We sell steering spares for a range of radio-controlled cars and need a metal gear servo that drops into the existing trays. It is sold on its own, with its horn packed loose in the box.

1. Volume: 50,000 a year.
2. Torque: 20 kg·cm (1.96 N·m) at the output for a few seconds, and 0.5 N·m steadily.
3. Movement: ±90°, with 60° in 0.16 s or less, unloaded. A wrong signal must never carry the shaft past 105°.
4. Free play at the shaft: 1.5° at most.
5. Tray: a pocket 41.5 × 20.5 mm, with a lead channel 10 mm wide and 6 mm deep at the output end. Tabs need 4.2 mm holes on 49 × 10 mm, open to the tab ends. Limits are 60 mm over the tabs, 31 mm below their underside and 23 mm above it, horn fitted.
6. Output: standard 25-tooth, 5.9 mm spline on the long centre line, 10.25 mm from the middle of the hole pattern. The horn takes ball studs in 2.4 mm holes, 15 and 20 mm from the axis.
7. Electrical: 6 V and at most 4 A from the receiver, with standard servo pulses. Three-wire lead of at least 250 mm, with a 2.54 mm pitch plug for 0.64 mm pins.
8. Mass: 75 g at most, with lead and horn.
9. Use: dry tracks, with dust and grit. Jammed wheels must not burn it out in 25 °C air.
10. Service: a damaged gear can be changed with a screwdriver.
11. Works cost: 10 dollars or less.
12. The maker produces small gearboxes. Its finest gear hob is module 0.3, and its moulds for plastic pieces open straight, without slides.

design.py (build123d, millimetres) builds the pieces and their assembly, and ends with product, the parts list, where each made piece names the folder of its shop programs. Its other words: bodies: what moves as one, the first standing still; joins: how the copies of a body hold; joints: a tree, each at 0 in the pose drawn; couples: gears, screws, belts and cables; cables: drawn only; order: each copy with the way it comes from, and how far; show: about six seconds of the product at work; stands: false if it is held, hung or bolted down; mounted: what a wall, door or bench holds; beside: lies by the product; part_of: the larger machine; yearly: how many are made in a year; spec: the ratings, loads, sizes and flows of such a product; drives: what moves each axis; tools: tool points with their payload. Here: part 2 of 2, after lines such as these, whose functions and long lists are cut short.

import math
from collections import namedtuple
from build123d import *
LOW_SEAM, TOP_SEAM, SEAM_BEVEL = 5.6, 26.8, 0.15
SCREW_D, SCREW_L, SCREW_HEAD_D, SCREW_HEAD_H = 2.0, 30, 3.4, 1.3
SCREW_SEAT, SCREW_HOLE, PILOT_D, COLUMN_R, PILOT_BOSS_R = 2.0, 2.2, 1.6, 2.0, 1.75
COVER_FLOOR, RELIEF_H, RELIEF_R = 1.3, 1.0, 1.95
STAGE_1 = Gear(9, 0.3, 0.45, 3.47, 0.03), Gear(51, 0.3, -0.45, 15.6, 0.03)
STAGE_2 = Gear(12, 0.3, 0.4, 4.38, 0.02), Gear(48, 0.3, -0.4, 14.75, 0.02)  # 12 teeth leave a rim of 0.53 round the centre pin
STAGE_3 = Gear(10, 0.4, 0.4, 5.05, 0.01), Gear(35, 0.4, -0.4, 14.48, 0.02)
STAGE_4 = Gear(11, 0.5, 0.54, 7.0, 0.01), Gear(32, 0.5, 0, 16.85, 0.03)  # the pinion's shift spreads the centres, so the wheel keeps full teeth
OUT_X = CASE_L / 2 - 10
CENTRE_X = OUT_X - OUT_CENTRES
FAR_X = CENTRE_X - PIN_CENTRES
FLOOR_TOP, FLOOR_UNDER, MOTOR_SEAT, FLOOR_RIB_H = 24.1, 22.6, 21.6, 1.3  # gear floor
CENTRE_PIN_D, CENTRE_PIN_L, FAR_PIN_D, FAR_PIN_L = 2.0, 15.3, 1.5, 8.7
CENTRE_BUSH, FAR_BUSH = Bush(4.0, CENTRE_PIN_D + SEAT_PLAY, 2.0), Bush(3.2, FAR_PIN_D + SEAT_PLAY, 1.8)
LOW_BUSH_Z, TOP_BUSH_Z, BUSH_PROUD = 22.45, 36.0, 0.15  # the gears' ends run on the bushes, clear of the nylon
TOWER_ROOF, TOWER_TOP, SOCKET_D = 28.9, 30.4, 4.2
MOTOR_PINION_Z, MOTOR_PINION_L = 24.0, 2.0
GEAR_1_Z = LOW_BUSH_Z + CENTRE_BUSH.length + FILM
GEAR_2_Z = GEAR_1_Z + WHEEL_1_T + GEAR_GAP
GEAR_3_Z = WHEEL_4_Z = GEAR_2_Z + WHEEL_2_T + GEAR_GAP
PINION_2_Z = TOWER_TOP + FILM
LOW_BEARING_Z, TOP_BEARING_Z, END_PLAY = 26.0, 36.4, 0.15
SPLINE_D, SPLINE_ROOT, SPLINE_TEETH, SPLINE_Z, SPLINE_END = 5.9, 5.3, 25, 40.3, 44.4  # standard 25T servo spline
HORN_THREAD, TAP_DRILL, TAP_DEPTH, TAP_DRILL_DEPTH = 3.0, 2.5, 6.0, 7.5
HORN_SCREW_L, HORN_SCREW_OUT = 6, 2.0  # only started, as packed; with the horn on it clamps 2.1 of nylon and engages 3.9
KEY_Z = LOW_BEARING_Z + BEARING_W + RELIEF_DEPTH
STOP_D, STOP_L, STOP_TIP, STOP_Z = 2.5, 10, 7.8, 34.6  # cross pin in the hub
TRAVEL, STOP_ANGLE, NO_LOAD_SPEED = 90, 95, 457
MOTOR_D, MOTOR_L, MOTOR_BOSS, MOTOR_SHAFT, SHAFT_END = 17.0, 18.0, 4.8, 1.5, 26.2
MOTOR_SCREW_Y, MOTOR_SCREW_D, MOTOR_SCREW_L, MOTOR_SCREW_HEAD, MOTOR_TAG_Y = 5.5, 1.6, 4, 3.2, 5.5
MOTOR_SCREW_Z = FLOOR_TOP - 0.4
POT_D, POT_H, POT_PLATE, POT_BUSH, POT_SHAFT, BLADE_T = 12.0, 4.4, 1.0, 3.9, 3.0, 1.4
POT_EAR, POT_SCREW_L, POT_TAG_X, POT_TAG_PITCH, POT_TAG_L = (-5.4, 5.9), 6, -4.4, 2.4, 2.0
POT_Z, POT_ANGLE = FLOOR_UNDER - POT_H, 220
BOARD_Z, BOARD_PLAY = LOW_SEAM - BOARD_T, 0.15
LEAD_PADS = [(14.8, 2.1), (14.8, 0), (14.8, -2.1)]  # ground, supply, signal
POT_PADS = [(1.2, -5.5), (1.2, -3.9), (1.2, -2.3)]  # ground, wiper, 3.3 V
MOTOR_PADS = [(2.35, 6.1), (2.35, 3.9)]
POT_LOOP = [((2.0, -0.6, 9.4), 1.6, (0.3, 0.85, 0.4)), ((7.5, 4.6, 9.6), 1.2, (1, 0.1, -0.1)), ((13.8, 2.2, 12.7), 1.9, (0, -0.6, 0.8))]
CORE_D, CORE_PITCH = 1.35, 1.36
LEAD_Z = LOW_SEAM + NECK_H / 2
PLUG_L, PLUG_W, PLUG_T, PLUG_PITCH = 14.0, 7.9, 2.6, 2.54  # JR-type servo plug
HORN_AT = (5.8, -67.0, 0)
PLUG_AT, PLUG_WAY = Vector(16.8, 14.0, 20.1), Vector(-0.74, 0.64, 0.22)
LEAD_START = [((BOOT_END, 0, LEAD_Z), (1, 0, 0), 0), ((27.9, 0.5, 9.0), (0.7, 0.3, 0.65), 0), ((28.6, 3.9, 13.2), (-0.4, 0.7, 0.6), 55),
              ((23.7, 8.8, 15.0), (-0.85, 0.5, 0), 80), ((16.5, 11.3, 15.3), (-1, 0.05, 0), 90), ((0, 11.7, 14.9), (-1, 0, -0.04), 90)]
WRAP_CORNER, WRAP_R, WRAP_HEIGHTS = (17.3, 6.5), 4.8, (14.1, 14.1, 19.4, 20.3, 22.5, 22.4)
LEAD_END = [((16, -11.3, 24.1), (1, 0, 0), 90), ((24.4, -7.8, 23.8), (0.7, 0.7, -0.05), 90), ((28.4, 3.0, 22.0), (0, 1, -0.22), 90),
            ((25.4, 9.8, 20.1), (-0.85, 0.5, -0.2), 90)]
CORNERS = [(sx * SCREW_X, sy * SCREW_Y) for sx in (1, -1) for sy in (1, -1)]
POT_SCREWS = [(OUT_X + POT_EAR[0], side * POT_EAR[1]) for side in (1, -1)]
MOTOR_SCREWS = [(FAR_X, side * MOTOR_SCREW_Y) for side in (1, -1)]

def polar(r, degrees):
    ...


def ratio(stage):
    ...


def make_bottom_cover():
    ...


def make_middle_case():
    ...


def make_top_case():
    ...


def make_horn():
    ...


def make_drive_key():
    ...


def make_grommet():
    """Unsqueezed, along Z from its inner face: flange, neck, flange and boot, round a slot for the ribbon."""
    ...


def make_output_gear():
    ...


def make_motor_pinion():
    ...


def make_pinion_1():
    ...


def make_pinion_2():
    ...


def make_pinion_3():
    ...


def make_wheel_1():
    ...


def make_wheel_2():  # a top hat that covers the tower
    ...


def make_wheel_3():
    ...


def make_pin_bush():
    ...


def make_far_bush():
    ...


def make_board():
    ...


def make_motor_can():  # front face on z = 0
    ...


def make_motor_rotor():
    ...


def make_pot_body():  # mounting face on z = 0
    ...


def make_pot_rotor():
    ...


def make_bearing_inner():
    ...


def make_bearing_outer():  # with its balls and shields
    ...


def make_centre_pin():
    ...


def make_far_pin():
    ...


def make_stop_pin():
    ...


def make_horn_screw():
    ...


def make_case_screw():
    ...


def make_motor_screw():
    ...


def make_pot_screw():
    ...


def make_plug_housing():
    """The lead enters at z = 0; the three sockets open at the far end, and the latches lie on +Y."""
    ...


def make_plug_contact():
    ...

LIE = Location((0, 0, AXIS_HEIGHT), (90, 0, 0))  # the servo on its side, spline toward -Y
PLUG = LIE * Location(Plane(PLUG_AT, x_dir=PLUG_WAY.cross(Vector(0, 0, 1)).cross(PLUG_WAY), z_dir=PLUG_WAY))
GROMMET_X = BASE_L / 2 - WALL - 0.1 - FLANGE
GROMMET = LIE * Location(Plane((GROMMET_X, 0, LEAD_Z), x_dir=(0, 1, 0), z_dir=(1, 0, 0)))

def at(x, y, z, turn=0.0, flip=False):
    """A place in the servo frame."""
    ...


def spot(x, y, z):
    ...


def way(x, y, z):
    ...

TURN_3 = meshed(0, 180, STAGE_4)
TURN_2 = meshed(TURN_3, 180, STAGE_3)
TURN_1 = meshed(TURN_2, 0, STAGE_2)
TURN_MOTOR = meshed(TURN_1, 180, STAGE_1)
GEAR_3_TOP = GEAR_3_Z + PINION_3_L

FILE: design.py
if __name__ == "__main__":
    inner, outer, bush = make_bearing_inner(), make_bearing_outer(), make_pin_bush()
    case_screw, motor_screw, pot_screw, contact = make_case_screw(), make_motor_screw(), make_pot_screw(), make_plug_contact()
    assembly = Compound(children=[
        LIE * make_middle_case(),  # Middle case-1
        LIE * make_top_case(),  # Top case-1
        LIE * make_bottom_cover(),  # Bottom cover-1
        *[at(x, y, SCREW_SEAT, flip=True) * case_screw for x, y in CORNERS],  # Case screw
        at(FAR_X, 0, MOTOR_SEAT) * make_motor_can(),  # Motor can-1
        at(FAR_X, 0, MOTOR_SEAT) * make_motor_rotor(),  # Motor rotor-1
        *[at(x, y, MOTOR_SCREW_Z) * motor_screw for x, y in MOTOR_SCREWS],  # Motor screw
        at(FAR_X, 0, MOTOR_PINION_Z, TURN_MOTOR) * make_motor_pinion(),  # Motor pinion-1
        at(CENTRE_X, 0, GEAR_1_Z, TURN_1) * make_wheel_1(),  # First wheel-1
        at(CENTRE_X, 0, GEAR_1_Z, TURN_1) * make_pinion_1(),  # First pinion-1
        at(FAR_X, 0, GEAR_2_Z, TURN_2) * make_wheel_2(),  # Second wheel-1
        at(FAR_X, 0, PINION_2_Z, TURN_2) * make_pinion_2(),  # Second pinion-1
        at(CENTRE_X, 0, GEAR_3_TOP, TURN_3, flip=True) * make_wheel_3(),  # Third wheel-1
        at(CENTRE_X, 0, GEAR_3_TOP, TURN_3, flip=True) * make_pinion_3(),  # Third pinion-1
        at(CENTRE_X, 0, LOW_BUSH_Z) * make_centre_pin(),  # Centre pin-1
        at(FAR_X, 0, TOWER_ROOF) * make_far_pin(),  # Far pin-1
        at(CENTRE_X, 0, LOW_BUSH_Z) * bush,  # Pin bush-1
        at(CENTRE_X, 0, TOP_BUSH_Z + CENTRE_BUSH.length, flip=True) * bush,  # Pin bush-2
        at(FAR_X, 0, TOP_BUSH_Z + FAR_BUSH.length, flip=True) * make_far_bush(),  # Far bush-1
        at(OUT_X, 0, 0) * make_output_gear(),  # Output gear-1
        at(OUT_X + STOP_TIP - STOP_L, 0, STOP_Z) * Rot(0, 90, 0) * make_stop_pin(),  # Stop pin-1
        at(OUT_X, 0, KEY_Z) * make_drive_key(),  # Drive key-1
        *[at(OUT_X, 0, z) * inner for z in (LOW_BEARING_Z, TOP_BEARING_Z)],  # Bearing inner ring
        *[at(OUT_X, 0, z) * outer for z in (LOW_BEARING_Z, TOP_BEARING_Z)],  # Bearing outer ring
        at(OUT_X, 0, SPLINE_END + HORN_SCREW_OUT, 20) * make_horn_screw(),  # Horn screw-1
        at(OUT_X, 0, FLOOR_UNDER) * make_pot_body(),  # Potentiometer body-1
        at(OUT_X, 0, FLOOR_UNDER) * make_pot_rotor(),  # Potentiometer rotor-1
        *[at(x, y, POT_Z - POT_PLATE, flip=True) * pot_screw for x, y in POT_SCREWS],  # Potentiometer screw
        at(0, 0, BOARD_Z) * make_board(),  # Control board-1
        GROMMET * make_grommet(),  # Grommet-1
        PLUG * make_plug_housing(),  # Plug housing-1
        *[PLUG * Pos(k * PLUG_PITCH, 0, 2) * contact for k in (-1, 0, 1)],  # Plug contact
        Location(HORN_AT) * make_horn(),  # Horn-1
    ])


# ---------------------------------------------------------------- Wiring
def on_case(point, direction):
    return ["case", spot(*point), way(*direction)]


def lead_turns():
    """The ribbon's way round the corners of the case, from the far upper one."""
    for i, height in enumerate(WRAP_HEIGHTS):
        first = 90 * (i + 1)
        cx, cy = (math.copysign(c, side) for c, side in zip(WRAP_CORNER, polar(1, first + 45)))
        for angle in (first, first + 45, first + 90):
            x, y = polar(WRAP_R, angle)
            yield (cx + x, cy + y, height), (*polar(1, angle + 90), 0), 90


def lead_core(k):
    """Core k of the ribbon (-1 brown, 0 red, 1 yellow), from its pad on the board to its contact in the plug."""
    through = [on_case((*LEAD_PADS[k + 1], LOW_SEAM), (0.7, 0, 0.7)), on_case((GROMMET_X - 0.3, -k * CORE_PITCH, LEAD_Z), (1, 0, 0))]
    for point, along, roll in [*LEAD_START, *lead_turns(), *LEAD_END]:
        across = Vector(along).cross(Vector(0, *polar(1, 180 - roll))).cross(Vector(along)).normalized()
        through.append(on_case(Vector(point) + across * k * CORE_PITCH, along))
    return through + [["case", list((PLUG * Pos(k * PLUG_PITCH, 0, z)).position), way(*PLUG_WAY)] for z in (0, 5)]


def pot_wire(k):
    pad, tag = POT_PADS[k + 1], (OUT_X + POT_TAG_X + 0.2, k * POT_TAG_PITCH, POT_Z - POT_PLATE - POT_TAG_L + 0.6)
    loop = [on_case((x, y + k * pitch, z), along) for (x, y, z), pitch, along in POT_LOOP]
    return [on_case((*pad, LOW_SEAM), (0, 0, 1)), *loop, on_case((tag[0] + 3.6, *tag[1:]), (-1, 0, 0)), on_case(tag, (-1, 0, 0))]


def motor_wire(k):
    """Down from the board, and along the cover's floor to the motor's near (0) or far (1) tag."""
    (x, y), floor, tag_z = MOTOR_PADS[k], COVER_FLOOR + 0.7, MOTOR_SEAT - MOTOR_L - 1.4
    bend = [on_case((x - 3.8, y, floor), (-1, 0, 0))] if k == 0 else [on_case((x - 2.4, y - 3.2, floor), (-0.5, -0.85, 0)), on_case((FAR_X + 4.5, 0.5 - MOTOR_TAG_Y, floor), (-0.9, -0.4, 0))]
    return [on_case((x, y, BOARD_Z), (-0.3, -0.2 * k, -0.95)), *bend, on_case((FAR_X + 0.2, (-1) ** k * MOTOR_TAG_Y, tag_z), (-1, 0, 0))]


SHAFT_WAY = way(0, 0, 1)
PLASTIC = {"material": "PA6-GF30", "finish": "#2b2a29 plastic"}
BRASS = {"material": "brass C360", "finish": "brass"}
# Stages 2 to 4 are hardened on both sides: at 1.96 N m their roots see 400 MPa at most, thin rims included, and their flanks 1730
STEEL = {"material": "case-hardening steel 16MnCr5", "finish": "steel"}
MOTOR = "brushed DC motor 17 x 18, 6 V, 1.58 ohm, 17600 rpm, 12 mNm and 3.8 A at stall"
POT = f"servo potentiometer 12 mm, 5k linear, {POT_ANGLE} deg"
BEARING = "ball bearing MR106ZZ 6 x 10 x 3"
PLUG_NAME = "servo plug JR, 3 crimp sockets, 2.54 mm pitch, 3.5 A"


def pin_entry(name, grams):
    return {"bought": name, "material": "hardened steel, 60 HRC", "finish": "ground steel", "grams": grams}


def put(copy, side, travel):
    """A step of the order: from above (1) or below (-1) in the servo frame."""
    return {"put": copy if isinstance(copy, list) else [copy], "from": way(0, 0, side), "travel": travel}


def copies(name, count):
    return [f"{name}-{k + 1}" for k in range(count)]


product = {
    "name": "20 kg metal gear servo",
    "yearly": 50000,
    "pieces": {
        "Top case": {"folder": "top_case", **PLASTIC},
        "Middle case": {"folder": "middle_case", **PLASTIC},
        "Bottom cover": {"folder": "bottom_cover", **PLASTIC},
        "Horn": {"folder": "horn", **PLASTIC},
        "Drive key": {"folder": "drive_key", "material": "PA6", "finish": "white plastic"},
        "Grommet": {"folder": "grommet", "material": "rubber NBR", "finish": "black rubber"},
        "Output gear": {"folder": "output_gear", **STEEL},
        "Motor pinion": {"folder": "motor_pinion", **BRASS},
        "First wheel": {"folder": "first_wheel", **BRASS},
        "Second wheel": {"folder": "second_wheel", **STEEL},
        "Third wheel": {"folder": "third_wheel", **STEEL},
        "First pinion": {"folder": "first_pinion", **STEEL},
        "Second pinion": {"folder": "second_pinion", **STEEL},
        "Third pinion": {"folder": "third_pinion", **STEEL},
        "Pin bush": {"folder": "pin_bush", **BRASS},
        "Far bush": {"folder": "far_bush", **BRASS},
        "Control board": {"folder": "control_board", "material": "FR4", "finish": "green plastic"},
        "Motor can": {"bought": MOTOR, "material": "steel", "finish": "zinc steel", "grams": 11.5,
                      "threads": [{"male": False, "d": MOTOR_SCREW_D, "pitch": 0.35, "from": [0, y, 0], "to": [0, y, -2]} for _, y in MOTOR_SCREWS]},
        "Motor rotor": {"bought": MOTOR, "material": "steel", "finish": "copper", "grams": 6.5},
        "Potentiometer body": {"bought": POT, "material": "zinc steel", "finish": "zinc steel", "grams": 1.1},
        "Potentiometer rotor": {"bought": POT, "material": "brass", "finish": "brass", "grams": 0.6},
        "Bearing inner ring": {"bought": BEARING, "material": "bearing steel 100Cr6", "finish": "ground steel", "grams": 0.25},
        "Bearing outer ring": {"bought": BEARING, "material": "bearing steel 100Cr6", "finish": "ground steel", "grams": 0.5},
        "Centre pin": pin_entry(f"hardened and ground pin {CENTRE_PIN_D:g} h6 x {CENTRE_PIN_L}, bearing steel", 0.38),
        "Far pin": pin_entry(f"hardened and ground pin {FAR_PIN_D} h6 x {FAR_PIN_L}, bearing steel", 0.12),
        "Stop pin": pin_entry(f"hardened dowel pin {STOP_D} m6 x {STOP_L}, ISO 8734", 0.38),
        "Case screw": {"bought": "thread-forming screw for plastics 2 x 30, small pan head, cross recess", "material": "steel", "finish": "nickel", "grams": 0.7,
                       "threads": [{"male": True, "d": SCREW_D, "pitch": -0.63, "from": [0, 0, -SCREW_L + 8], "to": [0, 0, -SCREW_L]}]},
        "Motor screw": {"bought": f"ISO7045 M{MOTOR_SCREW_D}x{MOTOR_SCREW_L}"},
        "Potentiometer screw": {"bought": f"TAPPING 2x{POT_SCREW_L}"},
        "Horn screw": {"bought": "pan head machine screw M3 x 6, cross recess, low head", "material": "steel", "finish": "nickel", "grams": 0.55,
                       "threads": [{"male": True, "d": HORN_THREAD, "pitch": 0.5, "from": [0, 0, 0], "to": [0, 0, -HORN_SCREW_L]}]},
        "Plug housing": {"bought": PLUG_NAME, "material": "PA6", "finish": "black plastic", "grams": 0.2},
        "Plug contact": {"bought": PLUG_NAME, "material": "brass", "finish": "nickel", "grams": 0.08},
    },
    "bodies": {
        "case": ["Middle case-1"],
        "output": ["Output gear-1", "Stop pin-1", "Drive key-1", "Potentiometer rotor-1", "Bearing outer ring-1", "Bearing inner ring-2", "Horn screw-1"],
        "gear 3": ["Third wheel-1", "Third pinion-1"],
        "gear 2": ["Second wheel-1", "Second pinion-1"],
        "gear 1": ["First wheel-1", "First pinion-1"],
        "rotor": ["Motor rotor-1", "Motor pinion-1"],
    },
    "joins": [
        ["Motor pinion-1", "Motor rotor-1", "press"],
        ["First pinion-1", "First wheel-1", "press"],
        ["Second pinion-1", "Second wheel-1", "press"],
        ["Third pinion-1", "Third wheel-1", "press"],
        ["Stop pin-1", "Output gear-1", "press"],
        ["Drive key-1", "Output gear-1", "press"],  # its slot turns it, and the bearing boss shuts it in
        ["Bearing outer ring-1", "Output gear-1", "press"],
        ["Bearing outer ring-2", "Top case-1", "press"],  # the moulding's scatter may leave it only snug; the closed case traps it either way
        ["Pin bush-1", "Middle case-1", "press"],
        ["Pin bush-2", "Top case-1", "press"],
        ["Far bush-1", "Top case-1", "press"],
        ["Control board-1", "Middle case-1", "press"],  # on two pegs; the cover's posts then shut it in
    ],
    "joints": [
        {"name": "output", "type": "hinge", "on": "case", "moves": "output", "at": spot(OUT_X, 0, TOP_BEARING_Z), "axis": SHAFT_WAY, "range": [-TRAVEL, TRAVEL]},
        {"name": "gear 3", "type": "hinge", "on": "case", "moves": "gear 3", "at": spot(CENTRE_X, 0, WHEEL_4_Z + 3), "axis": SHAFT_WAY},
        {"name": "gear 2", "type": "hinge", "on": "case", "moves": "gear 2", "at": spot(FAR_X, 0, PINION_2_Z + 2), "axis": SHAFT_WAY},
        {"name": "gear 1", "type": "hinge", "on": "case", "moves": "gear 1", "at": spot(CENTRE_X, 0, GEAR_1_Z + 1), "axis": SHAFT_WAY},
        {"name": "rotor", "type": "hinge", "on": "case", "moves": "rotor", "at": spot(FAR_X, 0, MOTOR_SEAT), "axis": SHAFT_WAY},
    ],
    "couples": [
        {"follows": "gear 3", "drive": "output", "ratio": -ratio(STAGE_4), "between": ["Third pinion-1", "Output gear-1"]},
        {"follows": "gear 2", "drive": "gear 3", "ratio": -ratio(STAGE_3), "between": ["Second pinion-1", "Third wheel-1"]},
        {"follows": "gear 1", "drive": "gear 2", "ratio": -ratio(STAGE_2), "between": ["First pinion-1", "Second wheel-1"]},
        {"follows": "rotor", "drive": "gear 1", "ratio": -ratio(STAGE_1), "between": ["Motor pinion-1", "First wheel-1"]},
    ],
    # At stall 6 V drive 3.5 A through the motor and 0.14 ohm of bridge, shunt and lead: 11.2 mN m x 231 x 0.8 (four meshes, three gears on pins) = 2.06 N m.
    # 0.59 for good, with 1 A and 1.6 W in the winding. 17600 rpm / 231 = 457 deg/s, 0.131 s per 60 deg.
    # The controller keeps to the range; the stop pin meets its buttresses 5 deg beyond.
    "drives": [{"joint": "output", "by": ["Motor can-1", "Motor rotor-1"], "rated": 0.59, "peak": 2.06, "speed": NO_LOAD_SPEED, "brake": False}],
    "tools": [{"on": "Output gear-1", "at": spot(OUT_X + 10, 0, SPLINE_END), "payload_kg": 20}],
    # Supply rails: +6V from the receiver, 4.8 to 6 V, 3.5 A at stall, over the lead's red and brown cores (22 AWG) to J1;
    # +3V3 from the regulator U2, 10 mA, for the controller U1 and the potentiometer.
    # Command: a 0.5 to 2.5 ms pulse at 50 Hz, over the yellow core to J1.3 and U1's timer input.
    # Motor: bridge Q1 to Q4 (12 A), from J2 over the orange and brown wires. Each leg has one gate line from the driver U3, so none can short the supply,
    # and it brakes between pulses. U1 holds a reversal to the stall current, reads the shunt R1, and after 3 s of stall lets only 1 A flow.
    # Potentiometer: black (ground), white (wiper) and red (+3V3) wires from RV1; the wiper goes to U1's analogue input.
    # A servo has no holding brake, fan, fuse or stop button: without pulses U1 stops driving the motor.
    "cables": [
        *[{"d": CORE_D, "finish": colour, "through": lead_core(k)} for k, colour in ((-1, "#8a5040 plastic"), (0, "#f0501a plastic"), (1, "#ffd21a plastic"))],
        *[{"d": 0.7, "finish": colour, "through": pot_wire(k)} for k, colour in ((-1, "black plastic"), (0, "white plastic"), (1, "red plastic"))],
        *[{"d": 0.9, "finish": colour, "through": motor_wire(k)} for k, colour in enumerate(("orange plastic", "brown plastic"))],
    ],
    "order": [
        {"group": "motor", "steps": [{"put": ["Motor can-1", "Motor rotor-1"]}, put("Motor pinion-1", 1, 5)]},
        {"group": "gear 1", "steps": [{"put": ["First wheel-1"]}, put("First pinion-1", 1, 4)]},
        {"group": "gear 2", "steps": [{"put": ["Second wheel-1"]}, put("Second pinion-1", 1, 4)]},
        {"group": "gear 3", "steps": [{"put": ["Third wheel-1"]}, put("Third pinion-1", -1, 5)]},
        {"group": "output", "steps": [{"put": ["Output gear-1"]}, {"put": ["Stop pin-1"], "from": way(1, 0, 0), "travel": 14}, put("Drive key-1", -1, 8),
                                      put(["Bearing inner ring-1", "Bearing outer ring-1"], -1, 5)]},
        {"group": "top", "steps": [{"put": ["Top case-1"]}, put(["Pin bush-2", "Far bush-1"], -1, 14), put(["Bearing inner ring-2", "Bearing outer ring-2"], -1, 14)]},
        {"put": ["Middle case-1"]},
        put("Pin bush-1", 1, 10),
        put("@motor", -1, 25),
        put(copies("Motor screw", 2), 1, 12),
        put(["Potentiometer body-1", "Potentiometer rotor-1"], -1, 30),
        put(copies("Potentiometer screw", 2), -1, 20),
        {"put": ["@gear 1"], "path": [way(0, 0, TOP_SEAM + 0.1 - GEAR_1_Z), way(0, 20, 0)]},  # in over the side wall, and down in the tower's window
        put("Centre pin-1", 1, 12),
        put("Far pin-1", 1, 10),
        put("@gear 2", 1, 13),
        put("@output", 1, 13),  # by hand force, with the blade set across the case; the key's funnel takes up 25 deg either way
        put("@gear 3", 1, 18),
        put("@top", 1, 20),
        # U1 is flashed over TP1, and the lead is threaded through the grommet and soldered to the board first, so those two really go in together
        put("Control board-1", -1, 12),
        put("Grommet-1", -1, 8),
        put("Bottom cover-1", -1, 6),
        put(copies("Case screw", 4), -1, 34),
        put("Horn screw-1", 1, 7),
        {"put": ["Plug housing-1", *copies("Plug contact", 3)], "from": [0, 0, 1], "travel": 10},
        {"put": ["Horn-1"], "from": [0, 0, 1], "travel": 10},
    ],
    "show": [{"move": {"output": TRAVEL}, "seconds": 1.2}, {"move": {"output": -TRAVEL}, "seconds": 2.0}, {"move": {"output": 30}, "seconds": 1.2},
             {"move": {"output": -30}, "seconds": 0.8}, {"move": {"output": 0}, "seconds": 0.8}],
    "stands": False,
    "mounted": ["Top case-1"],  # by its tabs, with the car's four screws
    "beside": ["Horn-1"],  # packed loose; in use it sits on the spline under the horn screw
    "part_of": "radio-controlled car",
    "spec": {"grams": 66, "volts": 6, "watts": 21, "loads": [{"joint": "output", "newton_metres": 1.96}]},
}
